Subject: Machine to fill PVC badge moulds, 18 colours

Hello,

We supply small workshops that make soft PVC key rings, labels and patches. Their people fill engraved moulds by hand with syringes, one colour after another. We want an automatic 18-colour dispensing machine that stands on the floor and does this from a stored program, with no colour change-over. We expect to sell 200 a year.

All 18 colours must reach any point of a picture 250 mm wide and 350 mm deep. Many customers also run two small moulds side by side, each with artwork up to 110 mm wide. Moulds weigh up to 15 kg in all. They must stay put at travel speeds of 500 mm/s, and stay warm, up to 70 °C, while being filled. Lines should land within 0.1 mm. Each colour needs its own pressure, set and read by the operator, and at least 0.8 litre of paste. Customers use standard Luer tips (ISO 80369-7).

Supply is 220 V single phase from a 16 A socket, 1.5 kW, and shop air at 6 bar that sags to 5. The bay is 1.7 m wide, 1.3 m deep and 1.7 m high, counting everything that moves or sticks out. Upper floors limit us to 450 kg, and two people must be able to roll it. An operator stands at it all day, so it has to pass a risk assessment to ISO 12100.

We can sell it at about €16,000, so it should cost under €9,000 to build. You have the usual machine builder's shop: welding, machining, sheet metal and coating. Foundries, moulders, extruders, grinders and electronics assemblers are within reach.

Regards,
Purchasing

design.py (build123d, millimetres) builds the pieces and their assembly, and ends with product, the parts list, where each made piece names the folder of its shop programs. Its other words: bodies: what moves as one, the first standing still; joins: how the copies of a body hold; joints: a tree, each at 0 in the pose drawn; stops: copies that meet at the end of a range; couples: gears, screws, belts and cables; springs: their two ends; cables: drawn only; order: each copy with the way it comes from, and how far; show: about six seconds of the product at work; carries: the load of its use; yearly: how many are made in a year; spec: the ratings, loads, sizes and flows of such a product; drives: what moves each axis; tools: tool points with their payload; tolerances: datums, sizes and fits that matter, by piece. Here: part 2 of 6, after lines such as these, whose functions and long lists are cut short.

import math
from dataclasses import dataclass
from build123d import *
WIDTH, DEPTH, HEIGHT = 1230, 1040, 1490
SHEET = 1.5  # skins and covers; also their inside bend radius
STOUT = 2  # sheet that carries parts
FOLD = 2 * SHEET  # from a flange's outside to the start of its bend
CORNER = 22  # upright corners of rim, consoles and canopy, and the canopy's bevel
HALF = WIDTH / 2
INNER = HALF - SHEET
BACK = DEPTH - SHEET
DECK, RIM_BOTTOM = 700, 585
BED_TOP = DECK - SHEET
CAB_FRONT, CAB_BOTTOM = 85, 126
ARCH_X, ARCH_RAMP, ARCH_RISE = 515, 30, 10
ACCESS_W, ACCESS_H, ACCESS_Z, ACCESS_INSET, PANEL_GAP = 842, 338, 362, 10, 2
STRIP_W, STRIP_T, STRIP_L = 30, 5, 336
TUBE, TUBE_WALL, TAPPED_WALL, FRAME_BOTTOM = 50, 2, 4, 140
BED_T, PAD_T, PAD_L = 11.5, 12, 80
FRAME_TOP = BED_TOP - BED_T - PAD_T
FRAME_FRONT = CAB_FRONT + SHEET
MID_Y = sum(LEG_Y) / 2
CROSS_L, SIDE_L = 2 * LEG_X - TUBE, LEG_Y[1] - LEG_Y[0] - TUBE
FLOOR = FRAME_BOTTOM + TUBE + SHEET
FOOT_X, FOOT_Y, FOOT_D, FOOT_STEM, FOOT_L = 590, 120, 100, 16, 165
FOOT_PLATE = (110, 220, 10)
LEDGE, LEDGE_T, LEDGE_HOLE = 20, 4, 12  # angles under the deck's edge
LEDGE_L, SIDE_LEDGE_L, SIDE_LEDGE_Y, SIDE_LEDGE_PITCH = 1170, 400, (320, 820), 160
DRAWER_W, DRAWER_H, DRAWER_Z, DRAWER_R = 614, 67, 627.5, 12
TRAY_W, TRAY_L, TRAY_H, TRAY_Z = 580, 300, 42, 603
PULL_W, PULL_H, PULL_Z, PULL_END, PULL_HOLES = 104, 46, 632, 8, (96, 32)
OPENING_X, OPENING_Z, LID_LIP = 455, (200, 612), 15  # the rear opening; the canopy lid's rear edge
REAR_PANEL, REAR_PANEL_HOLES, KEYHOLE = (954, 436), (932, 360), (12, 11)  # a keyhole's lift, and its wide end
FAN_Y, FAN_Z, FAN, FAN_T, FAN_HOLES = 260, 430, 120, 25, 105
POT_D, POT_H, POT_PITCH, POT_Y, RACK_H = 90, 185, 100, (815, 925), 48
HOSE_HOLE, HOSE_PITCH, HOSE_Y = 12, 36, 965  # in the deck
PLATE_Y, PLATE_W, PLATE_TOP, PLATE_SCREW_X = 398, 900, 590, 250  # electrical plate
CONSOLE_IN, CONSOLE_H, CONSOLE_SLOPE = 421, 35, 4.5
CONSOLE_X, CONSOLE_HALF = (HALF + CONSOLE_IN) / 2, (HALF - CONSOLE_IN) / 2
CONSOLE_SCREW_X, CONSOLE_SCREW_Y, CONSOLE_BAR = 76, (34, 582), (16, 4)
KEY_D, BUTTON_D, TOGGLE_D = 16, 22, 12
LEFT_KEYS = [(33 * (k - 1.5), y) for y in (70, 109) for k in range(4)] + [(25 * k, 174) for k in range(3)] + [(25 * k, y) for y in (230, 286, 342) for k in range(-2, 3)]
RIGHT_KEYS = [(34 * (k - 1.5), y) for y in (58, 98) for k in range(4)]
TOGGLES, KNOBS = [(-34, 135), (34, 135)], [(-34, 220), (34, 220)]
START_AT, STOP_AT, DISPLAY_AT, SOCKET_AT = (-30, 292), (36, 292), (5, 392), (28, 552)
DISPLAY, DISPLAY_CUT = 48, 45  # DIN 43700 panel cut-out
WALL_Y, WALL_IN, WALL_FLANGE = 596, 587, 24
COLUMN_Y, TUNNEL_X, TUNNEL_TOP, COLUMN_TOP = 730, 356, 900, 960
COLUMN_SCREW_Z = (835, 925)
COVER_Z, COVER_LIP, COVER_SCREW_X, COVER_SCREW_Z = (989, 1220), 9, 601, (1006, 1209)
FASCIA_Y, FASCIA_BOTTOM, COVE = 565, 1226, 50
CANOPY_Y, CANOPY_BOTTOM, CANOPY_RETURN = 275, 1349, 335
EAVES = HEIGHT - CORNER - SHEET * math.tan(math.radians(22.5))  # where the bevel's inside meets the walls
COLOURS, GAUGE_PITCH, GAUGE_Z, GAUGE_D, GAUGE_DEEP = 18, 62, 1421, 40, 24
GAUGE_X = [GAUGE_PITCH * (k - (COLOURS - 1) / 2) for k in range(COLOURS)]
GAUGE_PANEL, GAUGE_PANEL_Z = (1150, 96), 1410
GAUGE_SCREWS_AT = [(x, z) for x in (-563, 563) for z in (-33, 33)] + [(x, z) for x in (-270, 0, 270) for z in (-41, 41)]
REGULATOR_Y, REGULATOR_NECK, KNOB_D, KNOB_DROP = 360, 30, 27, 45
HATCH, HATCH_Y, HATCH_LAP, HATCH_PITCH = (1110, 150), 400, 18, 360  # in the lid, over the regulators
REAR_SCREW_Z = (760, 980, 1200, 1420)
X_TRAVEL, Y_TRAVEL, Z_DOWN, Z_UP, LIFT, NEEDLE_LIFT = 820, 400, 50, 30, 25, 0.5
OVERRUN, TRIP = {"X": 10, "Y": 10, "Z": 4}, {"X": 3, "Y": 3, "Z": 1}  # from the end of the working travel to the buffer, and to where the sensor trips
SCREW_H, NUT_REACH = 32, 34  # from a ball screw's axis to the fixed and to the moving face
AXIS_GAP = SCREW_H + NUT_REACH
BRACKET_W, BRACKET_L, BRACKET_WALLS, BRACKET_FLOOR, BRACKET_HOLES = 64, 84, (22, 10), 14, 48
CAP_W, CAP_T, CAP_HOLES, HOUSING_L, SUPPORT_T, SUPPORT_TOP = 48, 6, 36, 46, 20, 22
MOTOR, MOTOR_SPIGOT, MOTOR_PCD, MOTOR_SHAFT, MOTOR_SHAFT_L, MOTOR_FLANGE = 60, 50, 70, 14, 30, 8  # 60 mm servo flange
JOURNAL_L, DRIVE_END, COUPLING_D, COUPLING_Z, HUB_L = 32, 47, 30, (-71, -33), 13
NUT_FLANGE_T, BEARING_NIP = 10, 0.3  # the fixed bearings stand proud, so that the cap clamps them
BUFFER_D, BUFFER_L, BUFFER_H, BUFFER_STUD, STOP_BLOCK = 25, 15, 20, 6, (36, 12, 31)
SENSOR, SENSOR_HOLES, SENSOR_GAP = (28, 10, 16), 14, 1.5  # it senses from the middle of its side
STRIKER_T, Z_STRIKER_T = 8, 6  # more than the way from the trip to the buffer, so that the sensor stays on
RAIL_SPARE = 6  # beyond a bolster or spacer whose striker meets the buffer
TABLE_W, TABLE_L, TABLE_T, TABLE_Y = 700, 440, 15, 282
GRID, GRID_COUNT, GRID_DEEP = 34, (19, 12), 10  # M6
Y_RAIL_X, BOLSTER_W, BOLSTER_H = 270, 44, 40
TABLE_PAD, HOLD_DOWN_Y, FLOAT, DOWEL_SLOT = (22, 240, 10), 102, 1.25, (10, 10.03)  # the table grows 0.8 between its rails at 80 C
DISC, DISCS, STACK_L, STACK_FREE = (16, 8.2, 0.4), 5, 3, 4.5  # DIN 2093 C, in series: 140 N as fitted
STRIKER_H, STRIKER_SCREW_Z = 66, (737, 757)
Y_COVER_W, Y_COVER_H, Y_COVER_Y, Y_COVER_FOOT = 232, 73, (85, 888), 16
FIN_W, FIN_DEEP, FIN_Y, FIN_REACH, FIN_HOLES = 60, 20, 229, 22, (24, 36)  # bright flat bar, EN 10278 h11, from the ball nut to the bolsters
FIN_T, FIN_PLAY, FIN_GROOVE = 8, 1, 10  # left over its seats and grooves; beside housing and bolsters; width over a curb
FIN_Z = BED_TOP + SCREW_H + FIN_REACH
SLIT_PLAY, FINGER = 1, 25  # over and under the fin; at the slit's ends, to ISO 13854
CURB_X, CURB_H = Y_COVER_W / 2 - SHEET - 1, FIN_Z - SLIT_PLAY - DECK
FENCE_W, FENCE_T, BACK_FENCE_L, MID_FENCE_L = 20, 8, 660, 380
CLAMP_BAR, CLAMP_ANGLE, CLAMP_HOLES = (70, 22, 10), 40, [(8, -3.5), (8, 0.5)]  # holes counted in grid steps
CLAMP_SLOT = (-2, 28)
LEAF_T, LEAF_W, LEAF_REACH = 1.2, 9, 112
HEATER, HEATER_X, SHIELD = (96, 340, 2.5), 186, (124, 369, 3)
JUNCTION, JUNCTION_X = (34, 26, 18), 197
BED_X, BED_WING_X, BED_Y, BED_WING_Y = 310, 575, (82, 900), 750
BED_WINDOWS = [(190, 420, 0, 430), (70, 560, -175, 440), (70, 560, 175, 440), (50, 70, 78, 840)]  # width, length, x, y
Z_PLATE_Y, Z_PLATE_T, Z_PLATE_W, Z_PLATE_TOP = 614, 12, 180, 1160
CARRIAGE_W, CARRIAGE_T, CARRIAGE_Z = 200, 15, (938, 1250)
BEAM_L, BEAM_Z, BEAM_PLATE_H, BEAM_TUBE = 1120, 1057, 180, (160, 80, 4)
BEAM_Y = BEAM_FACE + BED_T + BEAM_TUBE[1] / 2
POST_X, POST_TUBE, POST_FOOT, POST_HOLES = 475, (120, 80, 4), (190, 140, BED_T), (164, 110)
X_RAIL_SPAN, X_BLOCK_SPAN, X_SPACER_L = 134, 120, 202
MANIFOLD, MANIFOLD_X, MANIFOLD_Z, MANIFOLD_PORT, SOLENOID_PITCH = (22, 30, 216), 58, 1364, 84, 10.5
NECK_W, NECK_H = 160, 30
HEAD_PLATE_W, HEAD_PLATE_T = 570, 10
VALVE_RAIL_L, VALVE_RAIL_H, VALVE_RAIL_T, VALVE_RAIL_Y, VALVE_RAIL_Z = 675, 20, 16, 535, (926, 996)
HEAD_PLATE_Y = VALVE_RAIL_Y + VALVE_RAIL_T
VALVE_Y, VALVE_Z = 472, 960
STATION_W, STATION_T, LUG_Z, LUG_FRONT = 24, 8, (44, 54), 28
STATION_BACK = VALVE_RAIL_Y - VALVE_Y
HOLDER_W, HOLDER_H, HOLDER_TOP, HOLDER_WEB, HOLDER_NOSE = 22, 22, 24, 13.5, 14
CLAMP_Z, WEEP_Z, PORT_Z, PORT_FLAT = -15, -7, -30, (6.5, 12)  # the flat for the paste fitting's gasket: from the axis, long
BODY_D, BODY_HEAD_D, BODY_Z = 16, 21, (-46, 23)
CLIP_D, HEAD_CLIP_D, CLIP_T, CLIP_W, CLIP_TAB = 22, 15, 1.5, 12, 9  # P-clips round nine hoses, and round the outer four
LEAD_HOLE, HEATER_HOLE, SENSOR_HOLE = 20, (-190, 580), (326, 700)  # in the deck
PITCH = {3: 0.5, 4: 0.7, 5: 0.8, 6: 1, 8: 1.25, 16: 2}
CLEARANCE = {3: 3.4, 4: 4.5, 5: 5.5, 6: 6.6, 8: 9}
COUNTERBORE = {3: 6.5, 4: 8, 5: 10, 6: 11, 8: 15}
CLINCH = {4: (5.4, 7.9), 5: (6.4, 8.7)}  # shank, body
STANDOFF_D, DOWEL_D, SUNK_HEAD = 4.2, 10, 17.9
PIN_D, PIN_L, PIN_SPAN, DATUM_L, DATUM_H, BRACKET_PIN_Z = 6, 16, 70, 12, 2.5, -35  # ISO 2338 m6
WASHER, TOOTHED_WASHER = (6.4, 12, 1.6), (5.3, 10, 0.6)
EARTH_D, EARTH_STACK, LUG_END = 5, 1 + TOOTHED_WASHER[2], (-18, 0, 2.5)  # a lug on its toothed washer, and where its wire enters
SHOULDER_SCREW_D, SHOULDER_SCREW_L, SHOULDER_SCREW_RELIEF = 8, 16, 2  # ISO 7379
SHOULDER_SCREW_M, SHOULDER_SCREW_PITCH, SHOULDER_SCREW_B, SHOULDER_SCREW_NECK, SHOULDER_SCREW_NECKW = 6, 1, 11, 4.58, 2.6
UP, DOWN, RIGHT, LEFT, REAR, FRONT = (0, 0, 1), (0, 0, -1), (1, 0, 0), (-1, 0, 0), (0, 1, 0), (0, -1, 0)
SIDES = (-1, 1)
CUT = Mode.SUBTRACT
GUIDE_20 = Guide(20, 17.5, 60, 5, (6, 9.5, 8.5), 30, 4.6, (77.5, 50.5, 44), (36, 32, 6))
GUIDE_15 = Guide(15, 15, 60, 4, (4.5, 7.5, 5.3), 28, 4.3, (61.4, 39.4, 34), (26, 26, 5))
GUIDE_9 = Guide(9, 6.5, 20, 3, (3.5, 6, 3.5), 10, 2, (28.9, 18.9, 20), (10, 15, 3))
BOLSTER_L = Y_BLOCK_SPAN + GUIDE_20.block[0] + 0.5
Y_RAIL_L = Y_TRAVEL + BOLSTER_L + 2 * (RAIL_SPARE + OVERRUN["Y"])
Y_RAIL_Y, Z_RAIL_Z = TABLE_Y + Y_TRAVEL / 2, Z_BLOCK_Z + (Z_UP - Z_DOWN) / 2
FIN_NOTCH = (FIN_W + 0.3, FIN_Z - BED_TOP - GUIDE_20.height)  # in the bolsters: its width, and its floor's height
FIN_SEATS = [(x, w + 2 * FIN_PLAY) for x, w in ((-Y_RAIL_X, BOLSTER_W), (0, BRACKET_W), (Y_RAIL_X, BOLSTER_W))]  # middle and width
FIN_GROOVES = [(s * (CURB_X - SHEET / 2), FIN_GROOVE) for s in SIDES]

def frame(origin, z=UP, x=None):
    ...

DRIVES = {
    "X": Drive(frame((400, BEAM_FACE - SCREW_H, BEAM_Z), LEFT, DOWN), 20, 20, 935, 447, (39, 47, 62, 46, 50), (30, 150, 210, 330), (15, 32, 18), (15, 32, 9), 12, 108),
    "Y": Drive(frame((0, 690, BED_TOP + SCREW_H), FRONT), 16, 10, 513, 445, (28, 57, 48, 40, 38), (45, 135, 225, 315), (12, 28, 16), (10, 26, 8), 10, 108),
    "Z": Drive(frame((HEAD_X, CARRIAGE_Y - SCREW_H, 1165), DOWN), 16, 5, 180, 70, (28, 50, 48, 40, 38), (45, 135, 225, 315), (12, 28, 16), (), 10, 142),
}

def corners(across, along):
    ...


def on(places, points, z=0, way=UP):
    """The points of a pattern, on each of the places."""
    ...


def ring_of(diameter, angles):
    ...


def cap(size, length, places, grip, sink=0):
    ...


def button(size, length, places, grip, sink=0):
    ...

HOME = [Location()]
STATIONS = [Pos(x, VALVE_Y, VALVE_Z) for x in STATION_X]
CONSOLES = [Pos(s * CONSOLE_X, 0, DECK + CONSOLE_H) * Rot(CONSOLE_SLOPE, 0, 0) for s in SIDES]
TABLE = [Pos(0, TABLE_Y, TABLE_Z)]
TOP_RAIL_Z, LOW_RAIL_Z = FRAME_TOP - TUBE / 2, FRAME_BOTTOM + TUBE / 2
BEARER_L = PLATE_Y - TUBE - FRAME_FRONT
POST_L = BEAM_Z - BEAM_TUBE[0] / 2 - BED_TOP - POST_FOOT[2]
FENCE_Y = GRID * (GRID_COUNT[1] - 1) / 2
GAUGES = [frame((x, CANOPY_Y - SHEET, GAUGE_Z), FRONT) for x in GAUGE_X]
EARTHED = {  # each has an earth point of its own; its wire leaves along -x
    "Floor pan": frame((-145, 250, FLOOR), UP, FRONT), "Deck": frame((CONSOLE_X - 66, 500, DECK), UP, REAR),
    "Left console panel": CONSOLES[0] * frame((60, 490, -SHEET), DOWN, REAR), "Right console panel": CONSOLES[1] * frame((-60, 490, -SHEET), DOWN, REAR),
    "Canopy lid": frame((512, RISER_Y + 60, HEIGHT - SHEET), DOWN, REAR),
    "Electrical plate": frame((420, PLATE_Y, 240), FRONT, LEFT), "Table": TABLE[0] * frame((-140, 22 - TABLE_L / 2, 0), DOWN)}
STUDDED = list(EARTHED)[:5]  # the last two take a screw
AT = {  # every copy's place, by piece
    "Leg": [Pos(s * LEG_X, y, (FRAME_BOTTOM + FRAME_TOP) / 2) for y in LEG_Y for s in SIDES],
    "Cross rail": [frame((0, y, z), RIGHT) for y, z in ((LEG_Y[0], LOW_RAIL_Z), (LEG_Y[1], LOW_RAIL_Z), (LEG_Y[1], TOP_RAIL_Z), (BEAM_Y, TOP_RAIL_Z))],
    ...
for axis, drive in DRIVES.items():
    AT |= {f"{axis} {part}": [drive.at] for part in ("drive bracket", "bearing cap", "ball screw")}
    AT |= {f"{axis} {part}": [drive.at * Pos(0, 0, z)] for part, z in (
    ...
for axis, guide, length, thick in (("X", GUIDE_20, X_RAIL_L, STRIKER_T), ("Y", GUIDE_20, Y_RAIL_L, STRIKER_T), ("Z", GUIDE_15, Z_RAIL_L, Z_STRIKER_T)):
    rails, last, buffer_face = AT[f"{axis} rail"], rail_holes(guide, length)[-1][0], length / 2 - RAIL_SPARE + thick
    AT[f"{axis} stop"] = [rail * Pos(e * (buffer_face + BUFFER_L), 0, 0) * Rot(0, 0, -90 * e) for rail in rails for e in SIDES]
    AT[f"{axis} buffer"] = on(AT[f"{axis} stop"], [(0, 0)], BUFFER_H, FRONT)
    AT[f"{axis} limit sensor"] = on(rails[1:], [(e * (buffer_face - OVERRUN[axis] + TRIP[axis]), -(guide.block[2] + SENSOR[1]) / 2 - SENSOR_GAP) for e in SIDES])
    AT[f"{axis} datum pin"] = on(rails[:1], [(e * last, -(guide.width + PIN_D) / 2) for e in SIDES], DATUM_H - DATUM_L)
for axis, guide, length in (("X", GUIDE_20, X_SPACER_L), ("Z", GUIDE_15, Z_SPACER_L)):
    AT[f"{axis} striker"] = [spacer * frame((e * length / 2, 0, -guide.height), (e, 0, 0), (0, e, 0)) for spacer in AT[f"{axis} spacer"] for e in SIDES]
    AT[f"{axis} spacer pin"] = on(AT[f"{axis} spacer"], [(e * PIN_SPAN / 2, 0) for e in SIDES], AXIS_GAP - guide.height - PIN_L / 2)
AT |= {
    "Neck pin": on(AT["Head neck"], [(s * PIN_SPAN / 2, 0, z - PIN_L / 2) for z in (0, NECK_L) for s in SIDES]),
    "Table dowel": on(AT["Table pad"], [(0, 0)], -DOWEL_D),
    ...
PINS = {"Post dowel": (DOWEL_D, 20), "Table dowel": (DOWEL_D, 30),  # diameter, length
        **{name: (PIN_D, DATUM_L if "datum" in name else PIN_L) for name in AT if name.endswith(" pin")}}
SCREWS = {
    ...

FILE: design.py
    "Z housing screw": cap(8, 16, on(AT["Z nut housing"], [(0, NUT_REACH + Z_PLATE_T, HOUSING_L / 2 + e * 12) for e in SIDES], way=REAR), Z_PLATE_T, 6),
    "Y cover screw": button(4, 8, on(AT["Y cover"], corners(Y_COVER_W + Y_COVER_FOOT + 2, 700), SHEET), 2 * SHEET),
    "Shield screw": button(4, 12, on(AT["Heater shield"], corners(GRID, 8 * GRID), SHIELD[2]), SHIELD[2] + HEATER[2]),
    "Junction screw": cap(4, 25, on(AT["Heater junction box"], [(s * 10, 6) for s in SIDES], JUNCTION[2]), JUNCTION[2]),
    "Fence screw": button(6, 12, on(TABLE, [(k * GRID, FENCE_Y) for k in (-9, -3, 3, 9)] + [(0, k * GRID) for k in (-4.5, 0.5, 4.5)], TABLE_T + FENCE_T), FENCE_T, 4),
    "Clamp screw": cap(6, 20, on(TABLE, [(s * i * GRID, j * GRID) for s in SIDES for i, j in CLAMP_HOLES], TABLE_T + CLAMP_BAR[2] + WASHER[2]), CLAMP_BAR[2] + WASHER[2]),
    "Leaf screw": button(3, 6, on(AT["Clamp bar"], [(x, -CLAMP_BAR[1] / 2 - LEAF_T) for x in (40, 52)], 0, FRONT), LEAF_T),
    "Y chain screw": button(4, 10, on(AT["Y chain end"][:1], [(9, s * 6) for s in SIDES], 2), 2 + SHEET),
    "Table chain screw": button(4, 10, on(AT["Y chain end"][1:], [(9, s * 6) for s in SIDES], 2), 2),
    "X chain screw": button(4, 8, on(AT["X chain end"][:1], [(9, s * 22) for s in SIDES], 2), 2),
    "Arm chain screw": button(4, 8, on(AT["X chain end"][1:], [(9, s * 22) for s in SIDES], 2), 2 + STOUT),
    "Post screw": cap(8, 20, on(AT["Post foot"], corners(*POST_HOLES), POST_FOOT[2]), POST_FOOT[2]),
    **{f"{clip} screw": button(5, 10, on(AT[clip], [(0, 0)], CLIP_T), CLIP_T + STOUT * (clip == "Arm clip")) for clip in ("Head clip", "Z clip", "Arm clip", "Beam clip")},
    "Neck screw": cap(6, 65, on(AT["Head neck"], corners(NECK_W - 30, NECK_H - 16), Z_PLATE_Y - HEAD_PLATE_Y), Z_PLATE_Y - HEAD_PLATE_Y, 6.5),
    "Valve rail screw": cap(5, 12, on(AT["Valve rail"], [(x, VALVE_RAIL_T + HEAD_PLATE_T) for x in (-255, -160, 160, 255)], 0, REAR), HEAD_PLATE_T, 5.5),
    "Manifold plate screw": cap(5, 12, on(AT["Manifold plate"], [(x, y - 28) for x, y in corners(84, 30)], -STOUT, DOWN), 2 * STOUT),
    "Manifold screw": cap(4, 35, on(AT["Solenoid manifold"], [(0, -MANIFOLD[1], e * (MANIFOLD[2] / 2 - 6)) for e in SIDES], way=FRONT), MANIFOLD[1] + STOUT),
    "Fork screw": button(4, 10, on(AT["Tube fork"], [(s * 25, -CARRIAGE_T / 2) for s in SIDES], STOUT), STOUT),
    "Station screw": cap(4, 10, on(STATIONS, [(0, STATION_BACK - STATION_T, z - VALVE_Z) for z in VALVE_RAIL_Z], way=FRONT), STATION_T, 4.5),
    "Holder screw": cap(3, 16, on(AT["Lift block"], corners(*GUIDE_9.holes[:2]), GUIDE_9.height + HOLDER_WEB), HOLDER_WEB),
    "Valve clamp screw": cap(4, 8, on(STATIONS, [(0, -BODY_D / 2 - 8)], CLAMP_Z, FRONT), 0),
    "Column cover screw": button(4, 8, [frame((s * WALL_IN, WALL_Y + 14, z), (-s, 0, 0)) for s in SIDES for z in COLUMN_SCREW_Z], 2 * SHEET),
    "Front cover screw": button(5, 10, [frame((s * COVER_SCREW_X, WALL_Y - SHEET, z), FRONT) for s in SIDES for z in COVER_SCREW_Z], 2 * SHEET),
    "Rear cover screw": button(4, 8, [frame((s * COVER_SCREW_X, DEPTH, z), REAR) for s in SIDES for z in REAR_SCREW_Z], 2 * SHEET),
    "Tunnel screw": button(4, 8, [frame((s * (TUNNEL_X + 14), DEPTH, z), REAR) for s in SIDES for z in (REAR_SCREW_Z[0], COLUMN_SCREW_Z[1])], 2 * SHEET),
    "Gauge panel screw": button(4, 8, on(AT["Gauge panel"], GAUGE_SCREWS_AT, SHEET), 2 * SHEET),
    "Hatch screw": button(4, 8, on(AT["Canopy hatch"], [(HATCH_PITCH * (k - 1.5), e * (HATCH[1] + HATCH_LAP) / 2) for k in range(4) for e in SIDES], SHEET), 2 * SHEET),
}
for axis, drive in DRIVES.items():
    SCREWS |= {
        f"{axis} bracket screw": cap(6, 16, on([drive.at], [(x, BRACKET_FLOOR - SCREW_H, z - 48) for x, z in corners(BRACKET_HOLES, 26)], way=REAR), BRACKET_FLOOR, 8),
        f"{axis} cap screw": cap(4, 12, on([drive.at], corners(CAP_HOLES, CAP_HOLES), CAP_T), CAP_T),
        f"{axis} motor screw": cap(5, 16, on([drive.at], ring_of(MOTOR_PCD, (45, 135, 225, 315)), -BRACKET_L - MOTOR_FLANGE, DOWN), MOTOR_FLANGE),
        f"{axis} flange screw": cap(5, 20, on([drive.at], ring_of(drive.nut[4], drive.bolt_angles), drive.nut_z - NUT_FLANGE_T, DOWN), NUT_FLANGE_T),
        f"{axis} coupling screw": cap(3, 12, on([drive.at], [(10.5, COUPLING_D / 2, z + s * HUB_L / 2) for z, s in zip(COUPLING_Z, (1, -1))], way=REAR), COUPLING_D / 2 + 0.5, 11),
        f"{axis} sensor screw": cap(3, 20, on(AT[f"{axis} limit sensor"], [(e * SENSOR_HOLES / 2, 0) for e in SIDES], SENSOR[2]), SENSOR[2]),
        f"{axis} stop screw": cap(5, 40, on(AT[f"{axis} stop"], [(s * 11, STOP_BLOCK[1] / 2) for s in SIDES], STOP_BLOCK[2]), STOP_BLOCK[2]),
    }
    if drive.end_bearing:
        SCREWS[f"{axis} support screw"] = cap(6, 50, on(AT[f"{axis} end support"], [(s * BRACKET_HOLES / 2, SUPPORT_TOP) for s in SIDES], SUPPORT_T / 2, REAR), SUPPORT_TOP + SCREW_H, 13)
CLINCHED = {"Tank clinch nut": "Tank screw", "Column clinch nut": "Column cover screw", "Front clinch nut": "Front cover screw",
            "Rear clinch nut": "Rear cover screw", "Tunnel clinch nut": "Tunnel screw", "Canopy clinch nut": "Gauge panel screw",
            "Unit clinch nut": "Unit screw", "DIN clinch nut": "DIN rail screw", "Manifold clinch nut": "Manifold screw", "Arm clinch nut": "Arm chain screw",
            "Clip clinch nut": "Arm clip screw", "Hatch clinch nut": "Hatch screw", "Panel clinch nut": "Rear panel screw"}
AT |= {name: screws.places for name, screws in SCREWS.items()}
AT |= {nut: on(AT[screw], [(0, 0)], -SCREWS[screw].grip, DOWN) for nut, screw in CLINCHED.items()}
AT["Isolator knob"], AT["Controller clamp"] = AT["Mains isolator"], AT["Temperature controller"]
AT["Earth stud"] = [EARTHED[piece] * Pos(0, 0, -SHEET) for piece in STUDDED]
AT["Earth lug"] = [place * Pos(0, 0, TOOTHED_WASHER[2]) for place in EARTHED.values()]
AT["Earth nut"] = on(AT["Earth stud"], [(0, 0)], SHEET + EARTH_STACK) + on(AT["Earth screw"], [(0, 0)], -SCREWS["Earth screw"].grip, DOWN)
AT["Pull nut"] = on(AT["Pull screw"], [(0, 0)], -SCREWS["Pull screw"].grip, DOWN)
AT["Clamp leaf"] = AT["Clamp bar"]
HOSE_HOLES = [(HOSE_PITCH * (k - (COLOURS - 1) / 2), HOSE_Y) for k in range(COLOURS)]
AT |= {"Clamp washer": on(AT["Clamp screw"], [(0, 0)], -WASHER[2]), "Toothed washer": on(AT["Earth lug"], [(0, 0)], -TOOTHED_WASHER[2]),
       "Hose grommet": on(HOME, HOSE_HOLES, BED_TOP), "Lead grommet": on(HOME, [HEATER_HOLE, SENSOR_HOLE], BED_TOP)}


# ---------------------------------------------------------------- features, each added to the part being built
def plan(z=0):
    return Plane.XY.offset(z)


def side(x=0):
    return Plane.YZ.offset(x)


def front(y=0):
    """Sketches in x and z; what is extruded from it grows toward the viewer."""
    return Plane.XZ.offset(-y)


def outline(plane, points):
    """A polygon; a third number rounds that corner."""
    with BuildSketch(plane) as sketch:
        Polygon(*[p[:2] for p in points], align=None)
        for u, v, radius in (p for p in points if len(p) > 2 and p[2]):
            fillet(sketch.vertices().sort_by_distance((u, v, 0))[0], radius)
    return sketch.sketch


def oblong(w, h, at=(0, 0), r=0):
    return [(at[0] + sx * w / 2, at[1] + sy * h / 2, r) for sx, sy in ((-1, -1), (1, -1), (1, 1), (-1, 1))]


def both_sides(points):
    """A symmetric outline from its right half."""
    return points + [(-p[0], *p[1:]) for p in reversed(points)]


def prism(plane, points, depth, mode=Mode.ADD):
    extrude(outline(plane, points), amount=depth, dir=plane.z_dir, mode=mode)


def folded(plane, path, length, t=SHEET):
    """Bent sheet: one face follows the path, the metal lies to its left. A third number is that bend's inside radius."""
    ways = [(Vector(*b[:2]) - Vector(*a[:2])).normalized() for a, b in zip(path, path[1:])]
    near, far = [], []
    for point, a, b in zip(path, ways[:1] + ways, ways + ways[-1:]):
        shift = Vector(-a.Y - b.Y, a.X + b.X) * (t / (1 + a.dot(b)))
        r, turn = point[2] if len(point) > 2 else t, a.cross(b).Z
        radii = (0, 0) if abs(turn) < 1e-6 else (r + t, r) if turn > 0 else (r, r + t)
        near.append((*point[:2], radii[0]))
        far.append((point[0] + shift.X, point[1] + shift.Y, radii[1]))
    prism(plane, near + far[::-1], length)


def turned(profile, mode=Mode.ADD):
    """Revolves (diameter, z) corners about z."""
    revolve(outline(Plane.XZ, [(p[0] / 2, *p[1:]) for p in profile]), Axis.Z, mode=mode)


def block(x0, x1, y0, y1, z0, z1, mode=Mode.ADD):
    with Locations(((x0 + x1) / 2, (y0 + y1) / 2, (z0 + z1) / 2)):
        Box(abs(x1 - x0), abs(y1 - y0), abs(z1 - z0), mode=mode)


def slab(w, h, t, z=0, points=((0, 0),), mode=Mode.ADD):
    with Locations(*[(x, y, z + t / 2) for x, y in points]):
        Box(w, h, t, mode=mode)


def rod(d, z0, z1, places=HOME, mode=Mode.ADD):
    with Locations(*[p * Pos(0, 0, (z0 + z1) / 2) for p in places]):
        Cylinder(d / 2, abs(z1 - z0), mode=mode)


def bore(d, z0, z1, places=HOME):
    rod(d, z0, z1, places, CUT)


def lead_in(d, places, size=0.5):
    """Chamfers the mouths of bores."""
    with Locations(*[p * Pos(0, 0, -size / 2) for p in places]):
        Cone(d / 2, d / 2 + size, size, mode=CUT)


def hexagon(flats, z0, z1, mode=Mode.ADD):
    prism(plan(z0), ring_of(flats / math.cos(math.radians(30)), range(0, 360, 60)), z1 - z0, mode)


def within(piece, places):
    """Places of the machine, seen from a piece's own origin."""
    back = AT[piece][0].inverse()
    return [back * p for p in places]


def clearance_holes(piece, *patterns):
    for screws in (SCREWS[name] for name in patterns):
        places = within(piece, screws.places)
        bore(CLEARANCE[screws.size], -screws.grip, 0, places)
        if screws.sink:
            bore(COUNTERBORE[screws.size], 0, screws.sink, places)


def tapped_through(piece, thickness, *patterns):
    for screws in (SCREWS[name] for name in patterns):
        bore(screws.size, -screws.grip - thickness, -screws.grip, within(piece, screws.places))


def blind_thread(size, depth, places):
    """The thread at its major diameter, and the core hole three pitches further."""
    bore(size, -depth, 0, places)
    bore(round(size - PITCH[size], 1), -depth - 3 * PITCH[size], 0, places)


def tapped_blind(piece, *patterns):
    for screws in (SCREWS[name] for name in patterns):
        blind_thread(screws.size, math.ceil(screws.length - screws.grip + 1.5 * PITCH[screws.size]), on(within(piece, screws.places), [(0, 0)], -screws.grip))


def clinch_holes(piece, *patterns, t=SHEET):
    for screws in (SCREWS[name] for name in patterns):
        bore(CLINCH[screws.size][0], -screws.grip, t - screws.grip, within(piece, screws.places))


def pin_holes(piece, *patterns, blind=False):
    """Reamed H7, right through unless blind; then the drill goes on past the reamer."""
    for name in patterns:
        (d, length), places = PINS[name], within(piece, AT[name])
        for size, past in ((d, 1), (d - 0.3, 3)) if blind else ((d, AXIS_GAP / 2),):
            bore(size, -past, length + past, places)


def stud_hole(piece):
    bore(EARTH_D, -SHEET, 0, within(piece, [EARTHED[piece]]))


def hollow_section(w, h, wall, length):
    prism(plan(-length / 2), oblong(w, h, r=2 * wall), length)
    prism(plan(-length / 2), oblong(w - 2 * wall, h - 2 * wall, r=wall), length, CUT)


def opposite(part):
    with BuildPart() as other:
        add(mirror(part, about=Plane.YZ, mode=Mode.PRIVATE))
    return other.part


# ---------------------------------------------------------------- frame and cabinet
def make_leg():
    with BuildPart() as leg:
        hollow_section(TUBE, TUBE, TUBE_WALL, FRAME_TOP - FRAME_BOTTOM)
    return leg.part


def make_cross_rail():
    with BuildPart() as rail:
        hollow_section(TUBE, TUBE, TUBE_WALL, CROSS_L)
    return rail.part


def make_side_rail():
    with BuildPart() as rail:
        hollow_section(TUBE, TUBE, TUBE_WALL, SIDE_L)
    return rail.part


def make_plate_rail():
    with BuildPart() as rail:
        hollow_section(TUBE, TUBE, TAPPED_WALL, CROSS_L)
        tapped_through("Plate rail", TAPPED_WALL, "Plate foot screw")
    return rail.part


def make_front_rail():
    with BuildPart() as rail:  # half height, for the drawer to pass under it
        hollow_section(TUBE, TUBE / 2, TUBE_WALL, CROSS_L)
    return rail.part


def make_drawer_bearer():
    with BuildPart() as bearer:
        hollow_section(TUBE, TUBE, TAPPED_WALL, BEARER_L)
        tapped_through("Drawer bearer", TAPPED_WALL, "Slide screw")
    return bearer.part


def make_bed_pad():
    with BuildPart() as pad:
        slab(PAD_L, TUBE - 20, PAD_T)
        bore(SCREWS["Bed screw"].size, 0, PAD_T)
    return pad.part


def make_foot_plate():
    w, length, t = FOOT_PLATE
    with BuildPart() as plate:
        prism(plan(-t / 2), oblong(w - 1, length - 1, (FOOT_X - INNER + w / 2, FRAME_FRONT - FOOT_Y + length / 2), 4), t)
        bore(FOOT_STEM, -t / 2, t / 2)
        tapped_through("Foot plate", t, "Castor screw")
    return plate.part


def make_floor_pan():
    x, y = CROSS_L / 2 - 3, SIDE_L / 2 - 3
    lap = TUBE * 0.7
    with BuildPart() as pan:
        prism(plan(), both_sides([(x, -y - lap), (x, -y, 3), (x + lap, -y), (x + lap, y), (x, y, 3), (x, y + lap)]), SHEET)
        bore(CLEARANCE[4], -STOUT - SHEET, 0, within("Floor pan", AT["Plate foot screw"]))
        bore(POT_D + 1, 0, RACK_H, within("Floor pan", AT["Paste pot"]))
        clinch_holes("Floor pan", "Tank screw")
        stud_hole("Floor pan")
    return pan.part


def make_pot_rack():
    y = (POT_Y[1] - POT_Y[0] + POT_D) / 2 + 12
    with BuildPart() as rack:  # a trough under the floor: the inner pots pass over the outer ones and out at the rear opening with 66 to spare
        folded(side(-CROSS_L / 2), [(-y, 0), (-y, -RACK_H), (y, -RACK_H), (y, 0)], CROSS_L)
    return rack.part


def make_front_skin():
    with BuildPart() as skin:
        prism(front(SHEET), both_sides([(ARCH_X, ARCH_RISE), (ARCH_X + ARCH_RAMP, 0), (HALF, 0), (HALF, RIM_BOTTOM - CAB_BOTTOM)]), SHEET)
        prism(front(SHEET), oblong(ACCESS_W + 2 * PANEL_GAP, ACCESS_H + 2 * PANEL_GAP, (0, ACCESS_Z - CAB_BOTTOM), 6), SHEET, CUT)
    return skin.part


def make_rear_skin():
    with BuildPart() as skin:
        prism(front(SHEET), both_sides([(HALF, 0), (HALF, BED_TOP - CAB_BOTTOM)]), SHEET)
        prism(front(SHEET), both_sides([(OPENING_X, z - CAB_BOTTOM, 2) for z in OPENING_Z]), SHEET, CUT)
        bore(20.5, -SHEET, 0, within("Rear skin", AT["Mains gland"] + AT["Air gland"] + AT["Drain cock"] + AT["Mains isolator"]))
        clearance_holes("Rear skin", "Isolator screw", "Filter screw", "Shut-off screw")
        clinch_holes("Rear skin", "Rear panel screw")
    return skin.part


def make_side_skin():
    with BuildPart() as skin:
        prism(side(), both_sides([(BACK - MID_Y, 0), (BACK - MID_Y, BED_TOP - CAB_BOTTOM)]), SHEET)
        with BuildSketch(side()):  # the fan's grille
            with Locations((FAN_Y - MID_Y, FAN_Z - CAB_BOTTOM)), GridLocations(48, 10, 2, 10):
                SlotOverall(44, 5)
        extrude(amount=SHEET, mode=CUT)
        clearance_holes("Side skin", "Fan screw")
    return skin.part


def band(depth):
    """The front of rim and canopy from above, with its two round corners."""
    return [(-HALF, depth), (-HALF, 0, CORNER - SHEET), (HALF, 0, CORNER - SHEET), (HALF, depth)]


def make_rim():
    with BuildPart() as rim:
        folded(plan(), band(FRAME_FRONT), BED_TOP - RIM_BOTTOM)
        prism(front(SHEET), oblong(DRAWER_W - 14, DRAWER_H - 12, (0, DRAWER_Z - RIM_BOTTOM), 6), SHEET, CUT)
    return rim.part


def make_rim_soffit():
    with BuildPart() as soffit:
        prism(plan(), both_sides([(INNER, SHEET, CORNER - SHEET), (INNER, FRAME_FRONT)]), SHEET)
    return soffit.part


def make_access_strip():
    with BuildPart() as strip:
        slab(STRIP_W, STRIP_L, STRIP_T)
        tapped_through("Access strip", STRIP_T, "Access screw")
    return strip.part


def make_access_panel():
    with BuildPart() as panel:
        prism(plan(), oblong(ACCESS_W, ACCESS_H, r=4), SHEET)
        clearance_holes("Access panel", "Access screw")
    return panel.part


def ledge(length):
    prism(side(-length / 2), [(0, 0), (LEDGE, 0), (LEDGE, LEDGE_T), (LEDGE_T, LEDGE_T), (LEDGE_T, LEDGE), (0, LEDGE)], length)


def make_deck_ledge():
    with BuildPart() as angle:
        ledge(LEDGE_L)
        tapped_through("Deck ledge", LEDGE_T, "Deck screw")
    return angle.part


def make_side_ledge():
    with BuildPart() as angle:
        ledge(SIDE_LEDGE_L)
        tapped_through("Side ledge", LEDGE_T, "Deck screw")
    return angle.part


def make_rear_panel():
    lift, wide = KEYHOLE
    places = within("Rear panel", SCREWS["Rear panel screw"].places)
    with BuildPart() as panel:  # hangs on its screws; once they are loosened, it lifts off over their heads
        prism(plan(), oblong(*REAR_PANEL, r=4), SHEET)
        with BuildSketch():
            with Locations(*[(p.position.X, p.position.Y - lift / 2) for p in places]):
                SlotCenterToCenter(lift, CLEARANCE[5], rotation=90)
        extrude(amount=SHEET, mode=CUT)
        bore(wide, -SHEET, 0, on(places, [(0, -lift)]))
    return panel.part


def make_drawer_tray():
    x = TRAY_W / 2
    with BuildPart() as tray:
        folded(front(TRAY_L - FOLD - 1), [(-x, TRAY_H), (-x, 0), (x, 0), (x, TRAY_H)], TRAY_L - 2 * FOLD - 2)
        folded(side(FOLD + 1 - x), [(TRAY_L - 10, 0), (TRAY_L, 0), (TRAY_L, TRAY_H)], TRAY_W - 2 * FOLD - 2)
        for start in (FOLD + 1 - x, PULL_W / 2 + 5):  # the front wall leaves room for the pull
            folded(side(start), [(0, TRAY_H), (0, 0), (10, 0)], x - FOLD - 6 - PULL_W / 2)
        clearance_holes("Drawer tray", "Tray screw")
    return tray.part


def make_drawer_front():
    with BuildPart() as plate:
        prism(plan(), oblong(DRAWER_W, DRAWER_H, r=DRAWER_R), SHEET)
        prism(plan(), oblong(PULL_W - 15, PULL_H - 7, (0, PULL_Z - DRAWER_Z), 1), SHEET, CUT)
        clearance_holes("Drawer front", "Pull screw")
    return plate.part


def make_electrical_plate():
    with BuildPart() as plate:
        folded(side(-PLATE_W / 2), [(-28, 0), (STOUT, 0), (STOUT, PLATE_TOP - FLOOR)], PLATE_W, STOUT)
        prism(front(STOUT), both_sides([(PLATE_SCREW_X + 20, PLATE_TOP - FLOOR), (PLATE_SCREW_X + 20, TOP_RAIL_Z + 15 - FLOOR, 5)]), STOUT)
        prism(front(STOUT), oblong(2 * PLATE_SCREW_X - 60, 50, (0, PLATE_TOP - FLOOR), 10), STOUT, CUT)  # way for the cables
        clearance_holes("Electrical plate", "Plate screw", "Earth screw")
        bore(CLEARANCE[4], -STOUT, 0, within("Electrical plate", AT["Plate foot screw"]))
        clinch_holes("Electrical plate", "Unit screw", "DIN rail screw", t=STOUT)
    return plate.part


# ---------------------------------------------------------------- bed, deck and consoles
def make_bed_plate():
    with BuildPart() as bed:
        prism(plan(), both_sides([(BED_X, BED_Y[0], 10), (BED_X, BED_WING_Y, 30), (BED_WING_X, BED_WING_Y, 10), (BED_WING_X, BED_Y[1], 10)]), BED_T)
        for w, length, x, y in BED_WINDOWS:
            prism(plan(), oblong(w, length, (x, y), 15), BED_T, CUT)
        tapped_through("Bed plate", BED_T, "Y rail screw", "Y stop screw", "Y sensor screw", "Post screw", "Y bracket screw", "Y support screw", "Y cover screw", "Y chain screw")
        pin_holes("Bed plate", "Post dowel", "Y datum pin", "Y drive pin")
        with Locations(*[(p.position.X, p.position.Y, BED_T) for p in AT["Bed screw"]]):
            CounterSinkHole(CLEARANCE[8] / 2, SUNK_HEAD / 2 + 0.2, counter_sink_angle=90)
    return bed.part

def make_deck():
    with BuildPart() as deck:
        prism(plan(), both_sides([(HALF, 0, CORNER), (HALF, DEPTH)]), SHEET)
        prism(plan(), both_sides([(Y_COVER_W / 2 - 10, Y_COVER_Y[0] + 20, 10), (Y_COVER_W / 2 - 10, Y_COVER_Y[1] - 10, 10)]), SHEET, CUT)
        for s in SIDES:  # openings for rails, posts and the consoles' wires
            prism(plan(), oblong(STOP_BLOCK[0] + 2, Y_RAIL_L + 2 * (STRIKER_T - RAIL_SPARE + BUFFER_L + STOP_BLOCK[1] + 1), (s * Y_RAIL_X, Y_RAIL_Y), 1), SHEET, CUT)
            prism(plan(), oblong(POST_FOOT[0] + 6, POST_FOOT[1] + 90, (s * POST_X, BEAM_Y + 42), 5), SHEET, CUT)
            prism(plan(), oblong(150, 400, (s * CONSOLE_X, 240), 10), SHEET, CUT)
        for sensor in AT["Y limit sensor"]:
            prism(plan(), oblong(40, SENSOR[0] + 4, (sensor.position.X + 4, sensor.position.Y), 3), SHEET, CUT)
        bore(LEAD_HOLE, 0, SHEET, on(HOME, [HEATER_HOLE, SENSOR_HOLE]))
        bore(HOSE_HOLE, 0, SHEET, on(HOME, HOSE_HOLES))
        bore(STANDOFF_D, 0, SHEET, within("Deck", AT["Key board standoff"]))
        clearance_holes("Deck", "Deck screw", "Hood screw", "Y cover screw", "Y chain screw")
        stud_hole("Deck")
    return deck.part


def make_right_console_skirt():
    with BuildPart() as skirt:
        folded(plan(), [(-CONSOLE_HALF, COLUMN_Y - 1), (-CONSOLE_HALF, 0), (CONSOLE_HALF, 0, CORNER - SHEET), (CONSOLE_HALF, WALL_Y - 1)], 3 * CONSOLE_H)
        split(bisect_by=Plane(within("Right console skirt", CONSOLES)[1]).offset(-SHEET), keep=Keep.BOTTOM)
    return skirt.part


def make_left_console_skirt():
    return opposite(make_right_console_skirt())


def make_console_bar():
    with BuildPart() as bar:
        slab(2 * (CONSOLE_HALF - SHEET), *CONSOLE_BAR, -CONSOLE_BAR[1])
        tapped_through("Console bar", CONSOLE_BAR[1], "Console screw")
    return bar.part


def console_panel(s, keys):
    wall, end = ((y - 1) / math.cos(math.radians(CONSOLE_SLOPE)) for y in (WALL_Y, COLUMN_Y))
    out, notch = s * CONSOLE_HALF, s * (WALL_IN - 1 - CONSOLE_X)
    prism(plan(), [(-out, 0, FOLD), (out, 0, CORNER), (out, wall), (notch, wall), (notch, end), (-out, end)], -SHEET)
    bore(KEY_D + 0.2, -SHEET, 0, on(HOME, keys))


def make_left_console_panel():
    with BuildPart() as panel:
        console_panel(-1, LEFT_KEYS)
        clearance_holes("Left console panel", "Console screw")
        stud_hole("Left console panel")
    return panel.part


def make_right_console_panel():
    with BuildPart() as panel:
        console_panel(1, RIGHT_KEYS)
        bore(TOGGLE_D + 0.2, -SHEET, 0, on(HOME, TOGGLES))
        bore(BUTTON_D + 0.3, -SHEET, 0, on(HOME, [*KNOBS, START_AT, STOP_AT, SOCKET_AT]))  # IEC 60947-5-1 hole
        slab(DISPLAY_CUT + 0.4, DISPLAY_CUT + 0.4, SHEET, -SHEET, [DISPLAY_AT], CUT)
        clearance_holes("Right console panel", "Console screw")
        stud_hole("Right console panel")
    return panel.part


# ---------------------------------------------------------------- hood and covers
def make_right_wall():
    top, fascia, soffit = (z - DECK for z in (EAVES, FASCIA_BOTTOM, CANOPY_BOTTOM))
    foot = (WALL_Y + WALL_FLANGE + 10, BACK - WALL_FLANGE)
    reveal = WALL_IN + SHEET - HALF
    with BuildPart() as wall:
        prism(side(-SHEET), [(WALL_Y + FOLD, 0), (BACK - FOLD, 0), (BACK - FOLD, top), (CANOPY_RETURN, top), (CANOPY_RETURN, soffit),
                             (FASCIA_Y, soffit, COVE), (FASCIA_Y, fascia), (WALL_Y + FOLD, fascia)], SHEET)
        block(-SHEET, 0, foot[0] - 2, foot[1] + 2, 0, FOLD + 1, CUT)  # bend reliefs
        block(-SHEET, 0, WALL_Y, WALL_Y + FOLD + 1, COVER_Z[1] - DECK, fascia, CUT)
        folded(front(foot[1]), [(-LEDGE, 0), (0, 0), (0, 10)], foot[1] - foot[0])
        folded(plan(), [(reveal, WALL_Y + WALL_FLANGE), (reveal, WALL_Y), (0, WALL_Y), (0, WALL_Y + 10)], COVER_Z[1] - DECK)
        folded(plan(), [(0, BACK - 10), (0, BACK), (-WALL_FLANGE, BACK)], top)
        bore(CLEARANCE[4], -SHEET, 0, within("Right wall", AT["Hood screw"]))
        clinch_holes("Right wall", "Front cover screw", "Rear cover screw", "Column cover screw")
    return wall.part


def make_left_wall():
    return opposite(make_right_wall())


def make_canopy_soffit():
    fascia = FASCIA_Y - CANOPY_Y
    with BuildPart() as soffit:
        folded(side(-INNER), [(2 * CORNER, 0), (fascia, 0, COVE), (fascia, FASCIA_BOTTOM - CANOPY_BOTTOM)], 2 * INNER)
        prism(plan(), both_sides([(INNER, SHEET, CORNER - SHEET), (INNER, 2 * CORNER)]), SHEET)
        bore(REGULATOR_NECK + 0.5, -SHEET, 0, within("Canopy soffit", AT["Regulator"]))
    return soffit.part


def make_canopy_front():
    with BuildPart() as face:
        folded(plan(), band(CANOPY_RETURN - CANOPY_Y), EAVES - CANOPY_BOTTOM)
        prism(front(SHEET), oblong(2 * GAUGE_X[-1] + GAUGE_D + 12, GAUGE_D + 4, (0, GAUGE_Z - CANOPY_BOTTOM), 5), SHEET, CUT)
        clinch_holes("Canopy front", "Gauge panel screw")
    return face.part


def make_canopy_lid():
    drop = CORNER - SHEET * (1 - math.sqrt(0.5))
    x, length = HALF - CORNER, BACK - CANOPY_Y
    with BuildPart() as lid:
        folded(front(length), [(x + drop, -drop), (x, 0), (-x, 0), (-x - drop, -drop)], length - CORNER - SHEET)
        folded(side(SHEET - x), [(2 * CORNER, 0), (CORNER, 0), (CORNER - drop, -drop)], 2 * (x - SHEET))
        block(28 - x, x - 28, length - FOLD - 1, length, -SHEET, 0, CUT)  # bend relief
        folded(side(30 - x), [(length, -LID_LIP), (length, 0), (length - 10, 0)], 2 * (x - 30))
        prism(plan(-SHEET), oblong(*HATCH, (0, HATCH_Y - CANOPY_Y), 10), SHEET, CUT)
        clinch_holes("Canopy lid", "Hatch screw")
        stud_hole("Canopy lid")
    return lid.part


def make_canopy_hatch():
    with BuildPart() as hatch:  # regulators and gauges are piped and changed through it
        prism(plan(), oblong(*(size + 2 * HATCH_LAP for size in HATCH), r=10), SHEET)
        clearance_holes("Canopy hatch", "Hatch screw")
    return hatch.part


def make_canopy_corner():
    with BuildPart() as corner:  # welded in where the two bevels meet, and ground flush
        prism(plan(), [(-SHEET, -SHEET), (CORNER, -SHEET), (CORNER, CORNER, CORNER), (-SHEET, CORNER)], HEIGHT - EAVES - 1)
        chamfer([e for e in corner.edges().group_by(Axis.Z)[-1] if min(e.center().X, e.center().Y) > 0.1 - SHEET], CORNER - 1)
    return corner.part


def make_gauge_panel():
    with BuildPart() as panel:
        prism(plan(), oblong(*GAUGE_PANEL, r=4), SHEET)
        bore(GAUGE_D + 0.5, -SHEET, 0, within("Gauge panel", GAUGES))
        clearance_holes("Gauge panel", "Gauge panel screw")
    return panel.part


def make_gauge_bracket():
    x, leg = GAUGE_D / 2 + FOLD, GAUGE_DEEP + SHEET
    with BuildPart() as bracket:  # the tee draws it against the back of the panel
        folded(front(9), [(-x, leg), (-x, 0), (x, 0), (x, leg)], 18)
        bore(10.2, 0, SHEET)
    return bracket.part


def make_right_column_cover():
    x, y = WALL_IN - TUNNEL_X, BACK - COLUMN_Y
    with BuildPart() as cover:
        folded(plan(), [(WALL_FLANGE, y), (0, y), (0, 0), (x, 0), (x, WALL_Y + FOLD - COLUMN_Y)], COLUMN_TOP - DECK)
        clearance_holes("Right column cover", "Column cover screw")
        clinch_holes("Right column cover", "Tunnel screw")
    return cover.part


def make_left_column_cover():
    return opposite(make_right_column_cover())


def make_front_cover():
    z, x = (COVER_Z[1] - COVER_Z[0]) / 2, WALL_IN - 2
    with BuildPart() as cover:
        prism(front(SHEET), oblong(WIDTH, 2 * z, r=2), SHEET)
        for s in SIDES:  # bend reliefs
            block(-x - SHEET, x + SHEET, 0, SHEET, s * z, s * (z - FOLD - 1), CUT)
        folded(side(-x), [(COVER_LIP, z), (0, z), (0, -z), (COVER_LIP, -z)], 2 * x)
        clearance_holes("Front cover", "Front cover screw")
    return cover.part


def make_rear_cover():
    top = HEIGHT - DECK
    with BuildPart() as cover:
        prism(front(SHEET), both_sides([(TUNNEL_X, TUNNEL_TOP - DECK, 5), (TUNNEL_X, 0.5), (HALF, 0.5), (HALF, top - CORNER), (HALF - CORNER, top)]), SHEET)
        with BuildSketch(front(SHEET)):  # vents over the motors
            with Locations((0, top - 150)), GridLocations(110, 14, 7, 5):
                SlotOverall(90, 6)
        extrude(amount=SHEET, mode=CUT)
        clearance_holes("Rear cover", "Rear cover screw", "Tunnel screw")
    return cover.part


# ---------------------------------------------------------------- screw drives; Y and Z share bracket and cap
def drive_bracket(axis):
    _, seat, deep = DRIVES[axis].bearing
    half, piece = BRACKET_W / 2, f"{axis} drive bracket"
    with BuildPart() as bracket:
        slab(BRACKET_W, BRACKET_W, BRACKET_L - BEARING_NIP, -BRACKET_L)
        block(-half, half, BRACKET_FLOOR - SCREW_H, half, BRACKET_WALLS[1] - BRACKET_L, -BRACKET_WALLS[0], CUT)  # room for the coupling
        bore(seat, -deep, 0)  # H7, for the angular contact pair
        lead_in(seat, [Pos(0, 0, -BEARING_NIP)])
        bore(seat - 3, -BRACKET_WALLS[0], 0)
        bore(MOTOR_SPIGOT, -BRACKET_L, 4 - BRACKET_L)
        lead_in(MOTOR_SPIGOT, [frame((0, 0, -BRACKET_L), DOWN)])
        bore(COUPLING_D + 4, -BRACKET_L, BRACKET_WALLS[1] - BRACKET_L)
        clearance_holes(piece, f"{axis} bracket screw")
        tapped_blind(piece, f"{axis} cap screw", f"{axis} motor screw")
        pin_holes(piece, f"{axis} drive pin")  # with the pin under the end support, it lays the screw parallel to the rails
    return bracket.part


def bearing_cap(axis):
    with BuildPart() as plate:
        prism(plan(), oblong(CAP_W, CAP_W, r=5), CAP_T)
        bore(DRIVES[axis].bearing[1] - 5, 0, CAP_T)
        clearance_holes(f"{axis} bearing cap", f"{axis} cap screw")
    return plate.part


def nut_housing(axis, reach=NUT_REACH):
    body = DRIVES[axis].nut[0]
    with BuildPart() as housing:  # finds its place on the screw, and is tightened last
        block(-BRACKET_W / 2, BRACKET_W / 2, 6 - SCREW_H, reach, 0, HOUSING_L)
        bore(body, 0, HOUSING_L)
        lead_in(body, [frame((0, 0, 0), DOWN)])
        tapped_blind(f"{axis} nut housing", f"{axis} flange screw", f"{axis} housing screw")
    return housing.part


def end_support(axis):
    seat = DRIVES[axis].end_bearing[1]
    with BuildPart() as support:
        block(-BRACKET_W / 2, BRACKET_W / 2, -SCREW_H, SUPPORT_TOP, 0, SUPPORT_T)
        bore(seat, 0, SUPPORT_T)  # right through: this bearing floats
        lead_in(seat, [Pos(0, 0, SUPPORT_T)])
        clearance_holes(f"{axis} end support", f"{axis} support screw")
        pin_holes(f"{axis} end support", f"{axis} drive pin", blind=True)
    return support.part


def make_x_drive_bracket():
    return drive_bracket("X")


def make_drive_bracket():
    return drive_bracket("Y")


def make_x_bearing_cap():
    return bearing_cap("X")


def make_bearing_cap():
    return bearing_cap("Y")


def make_x_nut_housing():
    return nut_housing("X")


def make_y_nut_housing():
    return nut_housing("Y", FIN_REACH)


def make_z_nut_housing():
    return nut_housing("Z")


def make_x_end_support():
    return end_support("X")


def make_y_end_support():
    return end_support("Y")


def make_stop():
    w, t, h = STOP_BLOCK
    with BuildPart() as stop:
        block(-w / 2, w / 2, 0, t, 0, h)
        bore(BUFFER_STUD, 0, t, [frame((0, 0, BUFFER_H), REAR)])
        clearance_holes("X stop", "X stop screw")
    return stop.part


# ---------------------------------------------------------------- Y axis and table
def make_table_bolster():
    with BuildPart() as bolster:  # lifts the table over the screw's cover
        slab(BOLSTER_W, BOLSTER_L, BOLSTER_H)
        slab(BOLSTER_W, FIN_NOTCH[0], BOLSTER_H, FIN_NOTCH[1], [(0, FIN_Y - TABLE_Y)], CUT)
        clearance_holes("Table bolster", "Bolster screw")
        tapped_blind("Table bolster", "Striker screw", "Fin screw")
        blind_thread(SHOULDER_SCREW_M, SHOULDER_SCREW_B + 2, on(HOME, [(0, e * HOLD_DOWN_Y) for e in SIDES], BOLSTER_H))
        pin_holes("Table bolster", "Table dowel")
    return bolster.part


def make_table_pad():
    w, length, t = TABLE_PAD
    with BuildPart() as pad:  # keeps the table's heat from the guides, and lets it slide as it grows
        prism(plan(), oblong(w, length, r=3), t)
        bore(CLEARANCE[SHOULDER_SCREW_D], 0, t, on(HOME, [(0, e * HOLD_DOWN_Y) for e in SIDES]))
        bore(DOWEL_D + 0.2, 0, t)
    return pad.part


def striker(guide, height, t):
    low, notch, half = DATUM_H + 1, guide.width / 2 + 1, guide.block[2] / 2
    with BuildPart() as plate:  # straddles the rail, trips the sensor, and takes the buffer's blow off the block
        prism(plan(), both_sides([(notch, guide.rail_h + 1, 1), (notch, low), (half, low, 3), (half, low + height, 3)]), t)
        bore(CLEARANCE[SCREWS["Striker screw"].size], 0, t, on(HOME, [(0, z - BED_TOP) for z in STRIKER_SCREW_Z]))
    return plate.part


def make_striker_plate():
    return striker(GUIDE_20, STRIKER_H, STRIKER_T)


def make_z_striker():
    return striker(GUIDE_15, AXIS_GAP - DATUM_H - 1.5, Z_STRIKER_T)


def make_y_cover():
    x, y, h = Y_COVER_W / 2, (Y_COVER_Y[1] - Y_COVER_Y[0]) / 2, Y_COVER_H
    slit, middle = Y_TRAVEL + FIN_W + 2 * (OVERRUN["Y"] + FINGER), FIN_Y + (Y_TRAVEL - sum(Y_COVER_Y)) / 2
    with BuildPart() as cover:  # shut on top; unscrewed, it slides forward under the table and bares motor, coupling and bearing
        folded(front(y - STOUT), [(x + Y_COVER_FOOT, SHEET), (x, SHEET), (x, h), (-x, h), (-x, SHEET), (-x - Y_COVER_FOOT, SHEET)], 2 * y - FOLD - STOUT)
        folded(side(FOLD - x), [(10 - y, h), (-y, h), (-y, 0.5)], 2 * (x - FOLD))
        slab(2 * Y_COVER_W, slit, FIN_Z + FIN_T + SLIT_PLAY - DECK, 0, [(0, middle)], CUT)  # the fin passes under its sides
        clearance_holes("Y cover", "Y cover screw")
    return cover.part


def make_y_curb():
    x, length = CURB_X, Y_COVER_Y[1] - Y_COVER_Y[0] - 5
    with BuildPart() as curb:  # keeps spills out of the cabinet, and leaves the fin a slit through which no finger reaches the screw (ISO 13857)
        folded(plan(-CURB_H / 2), [(0, -length), (x, -length), (x, -SHEET)], CURB_H)
    return curb.part


def make_y_cover_end():
    with BuildPart() as end:
        prism(front(), both_sides([(Y_COVER_W / 2, 0), (Y_COVER_W / 2, Y_COVER_H, FOLD)]), SHEET)
    return end.part


def make_drive_fin():
    with BuildPart() as fin:  # deep against the twist from the nut under it; it saddles the housing and straddles the curbs
        slab(2 * Y_RAIL_X + BOLSTER_W, FIN_W, FIN_DEEP, FIN_T - FIN_DEEP)
        for x, width in FIN_SEATS + FIN_GROOVES:
            slab(width, FIN_W, FIN_DEEP, -FIN_DEEP, [(x, 0)], CUT)
        clearance_holes("Drive fin", "Y housing screw", "Fin screw")
    return fin.part


def make_table():
    others = ("Shield screw", "Junction screw", "Table chain screw", "Table earth screw")
    taken = [p.position for name in others for p in within("Table", AT[name])]
    grid = [p for p in GridLocations(GRID, GRID, *GRID_COUNT).locations if all(math.hypot(p.position.X - q.X, p.position.Y - q.Y) > 9 for q in taken)]
    springs = within("Table", AT["Table spring"])
    with BuildPart() as table:  # fixed at the left dowel; it grows along the slot on the right one, held down by springs
        prism(plan(), oblong(TABLE_W, TABLE_L, r=4), TABLE_T)
        blind_thread(SCREWS["Clamp screw"].size, GRID_DEEP, on(grid, [(0, 0)], TABLE_T))  # blind, so that no paste reaches the heater
        bore(SHOULDER_SCREW_D + 2 * FLOAT, -TABLE_T, 0, springs)
        bore(math.ceil(DISC[0] + 2 * FLOAT), 0, TABLE_T, springs)
        pin_holes("Table", "Table dowel")
        with BuildSketch():
            with Locations((Y_RAIL_X, 0)):
                SlotCenterToCenter(*DOWEL_SLOT)
        extrude(amount=TABLE_T, mode=CUT)
        tapped_blind("Table", *others)
    return table.part


def make_heater_shield():
    with BuildPart() as shield:  # reaches to the junction box, over the mat's leads
        prism(plan(), oblong(*SHIELD[:2], r=5), SHIELD[2])
        clearance_holes("Heater shield", "Shield screw")
    return shield.part


def make_back_fence():
    with BuildPart() as fence:
        slab(BACK_FENCE_L, FENCE_W, FENCE_T)
        clearance_holes("Back fence", "Fence screw")
    return fence.part


def make_middle_fence():
    with BuildPart() as fence:
        slab(FENCE_W, MID_FENCE_L, FENCE_T)
        clearance_holes("Middle fence", "Fence screw")
    return fence.part


def make_clamp_bar():
    length, w, t = CLAMP_BAR
    with BuildPart() as bar:
        prism(plan(-t / 2), oblong(length, w, (length / 2 - 12, 0), 2), t)
        with BuildSketch():
            with Locations((sum(CLAMP_SLOT) / 2, 0)):
                SlotCenterToCenter(CLAMP_SLOT[1] - CLAMP_SLOT[0], CLEARANCE[6])
        extrude(amount=t, both=True, mode=CUT)
        tapped_blind("Clamp bar", "Leaf screw")
    return bar.part


def make_clamp_leaf():
    y = -CLAMP_BAR[1] / 2 - LEAF_T
    with BuildPart() as leaf:  # set 6 into the mould's edge, its bowed end presses it against the fences with 22 N
        folded(plan(-LEAF_W / 2), [(33, y), (LEAF_REACH - 20, y, 30), (LEAF_REACH, y + 14)], LEAF_W, LEAF_T)
        clearance_holes("Clamp bar", "Leaf screw")
    return leaf.part


# ---------------------------------------------------------------- bridge, carriage and head
def make_post():
    with BuildPart() as post:
        hollow_section(*POST_TUBE, POST_L)
    return post.part


def make_post_foot():
    with BuildPart() as foot:
        prism(plan(), oblong(*POST_FOOT[:2], r=8), POST_FOOT[2])
        bore(40, 0, POST_FOOT[2])  # vents the post
        clearance_holes("Post foot", "Post screw")
        pin_holes("Post foot", "Post dowel")
    return foot.part


def make_beam():
    with BuildPart() as beam:
        hollow_section(*BEAM_TUBE, BEAM_L)
        tapped_through("Beam", BEAM_TUBE[2], "X chain screw", "Beam clip screw")
    return beam.part


def make_beam_plate():
    with BuildPart() as plate:  # stitch-welded to the beam, and ground flat and square to the feet on the finished bridge
        prism(plan(), oblong(BEAM_L, BEAM_PLATE_H, r=6), BED_T)
        for x in (-255, 175):  # windows, whose edges are welded too
            prism(plan(), oblong(400, 60, (x, 0), 15), BED_T, CUT)
        tapped_through("Beam plate", BED_T, "X rail screw", "X bracket screw", "X support screw", "X stop screw", "X sensor screw")
        pin_holes("Beam plate", "X datum pin", "X drive pin")
    return plate.part


def make_x_spacer():
    with BuildPart() as spacer:
        slab(X_SPACER_L, GUIDE_20.block[2], AXIS_GAP - GUIDE_20.height)
        clearance_holes("X spacer", "Carriage screw")
        tapped_blind("X spacer", "X striker screw")
        pin_holes("X spacer", "X spacer pin")
    return spacer.part
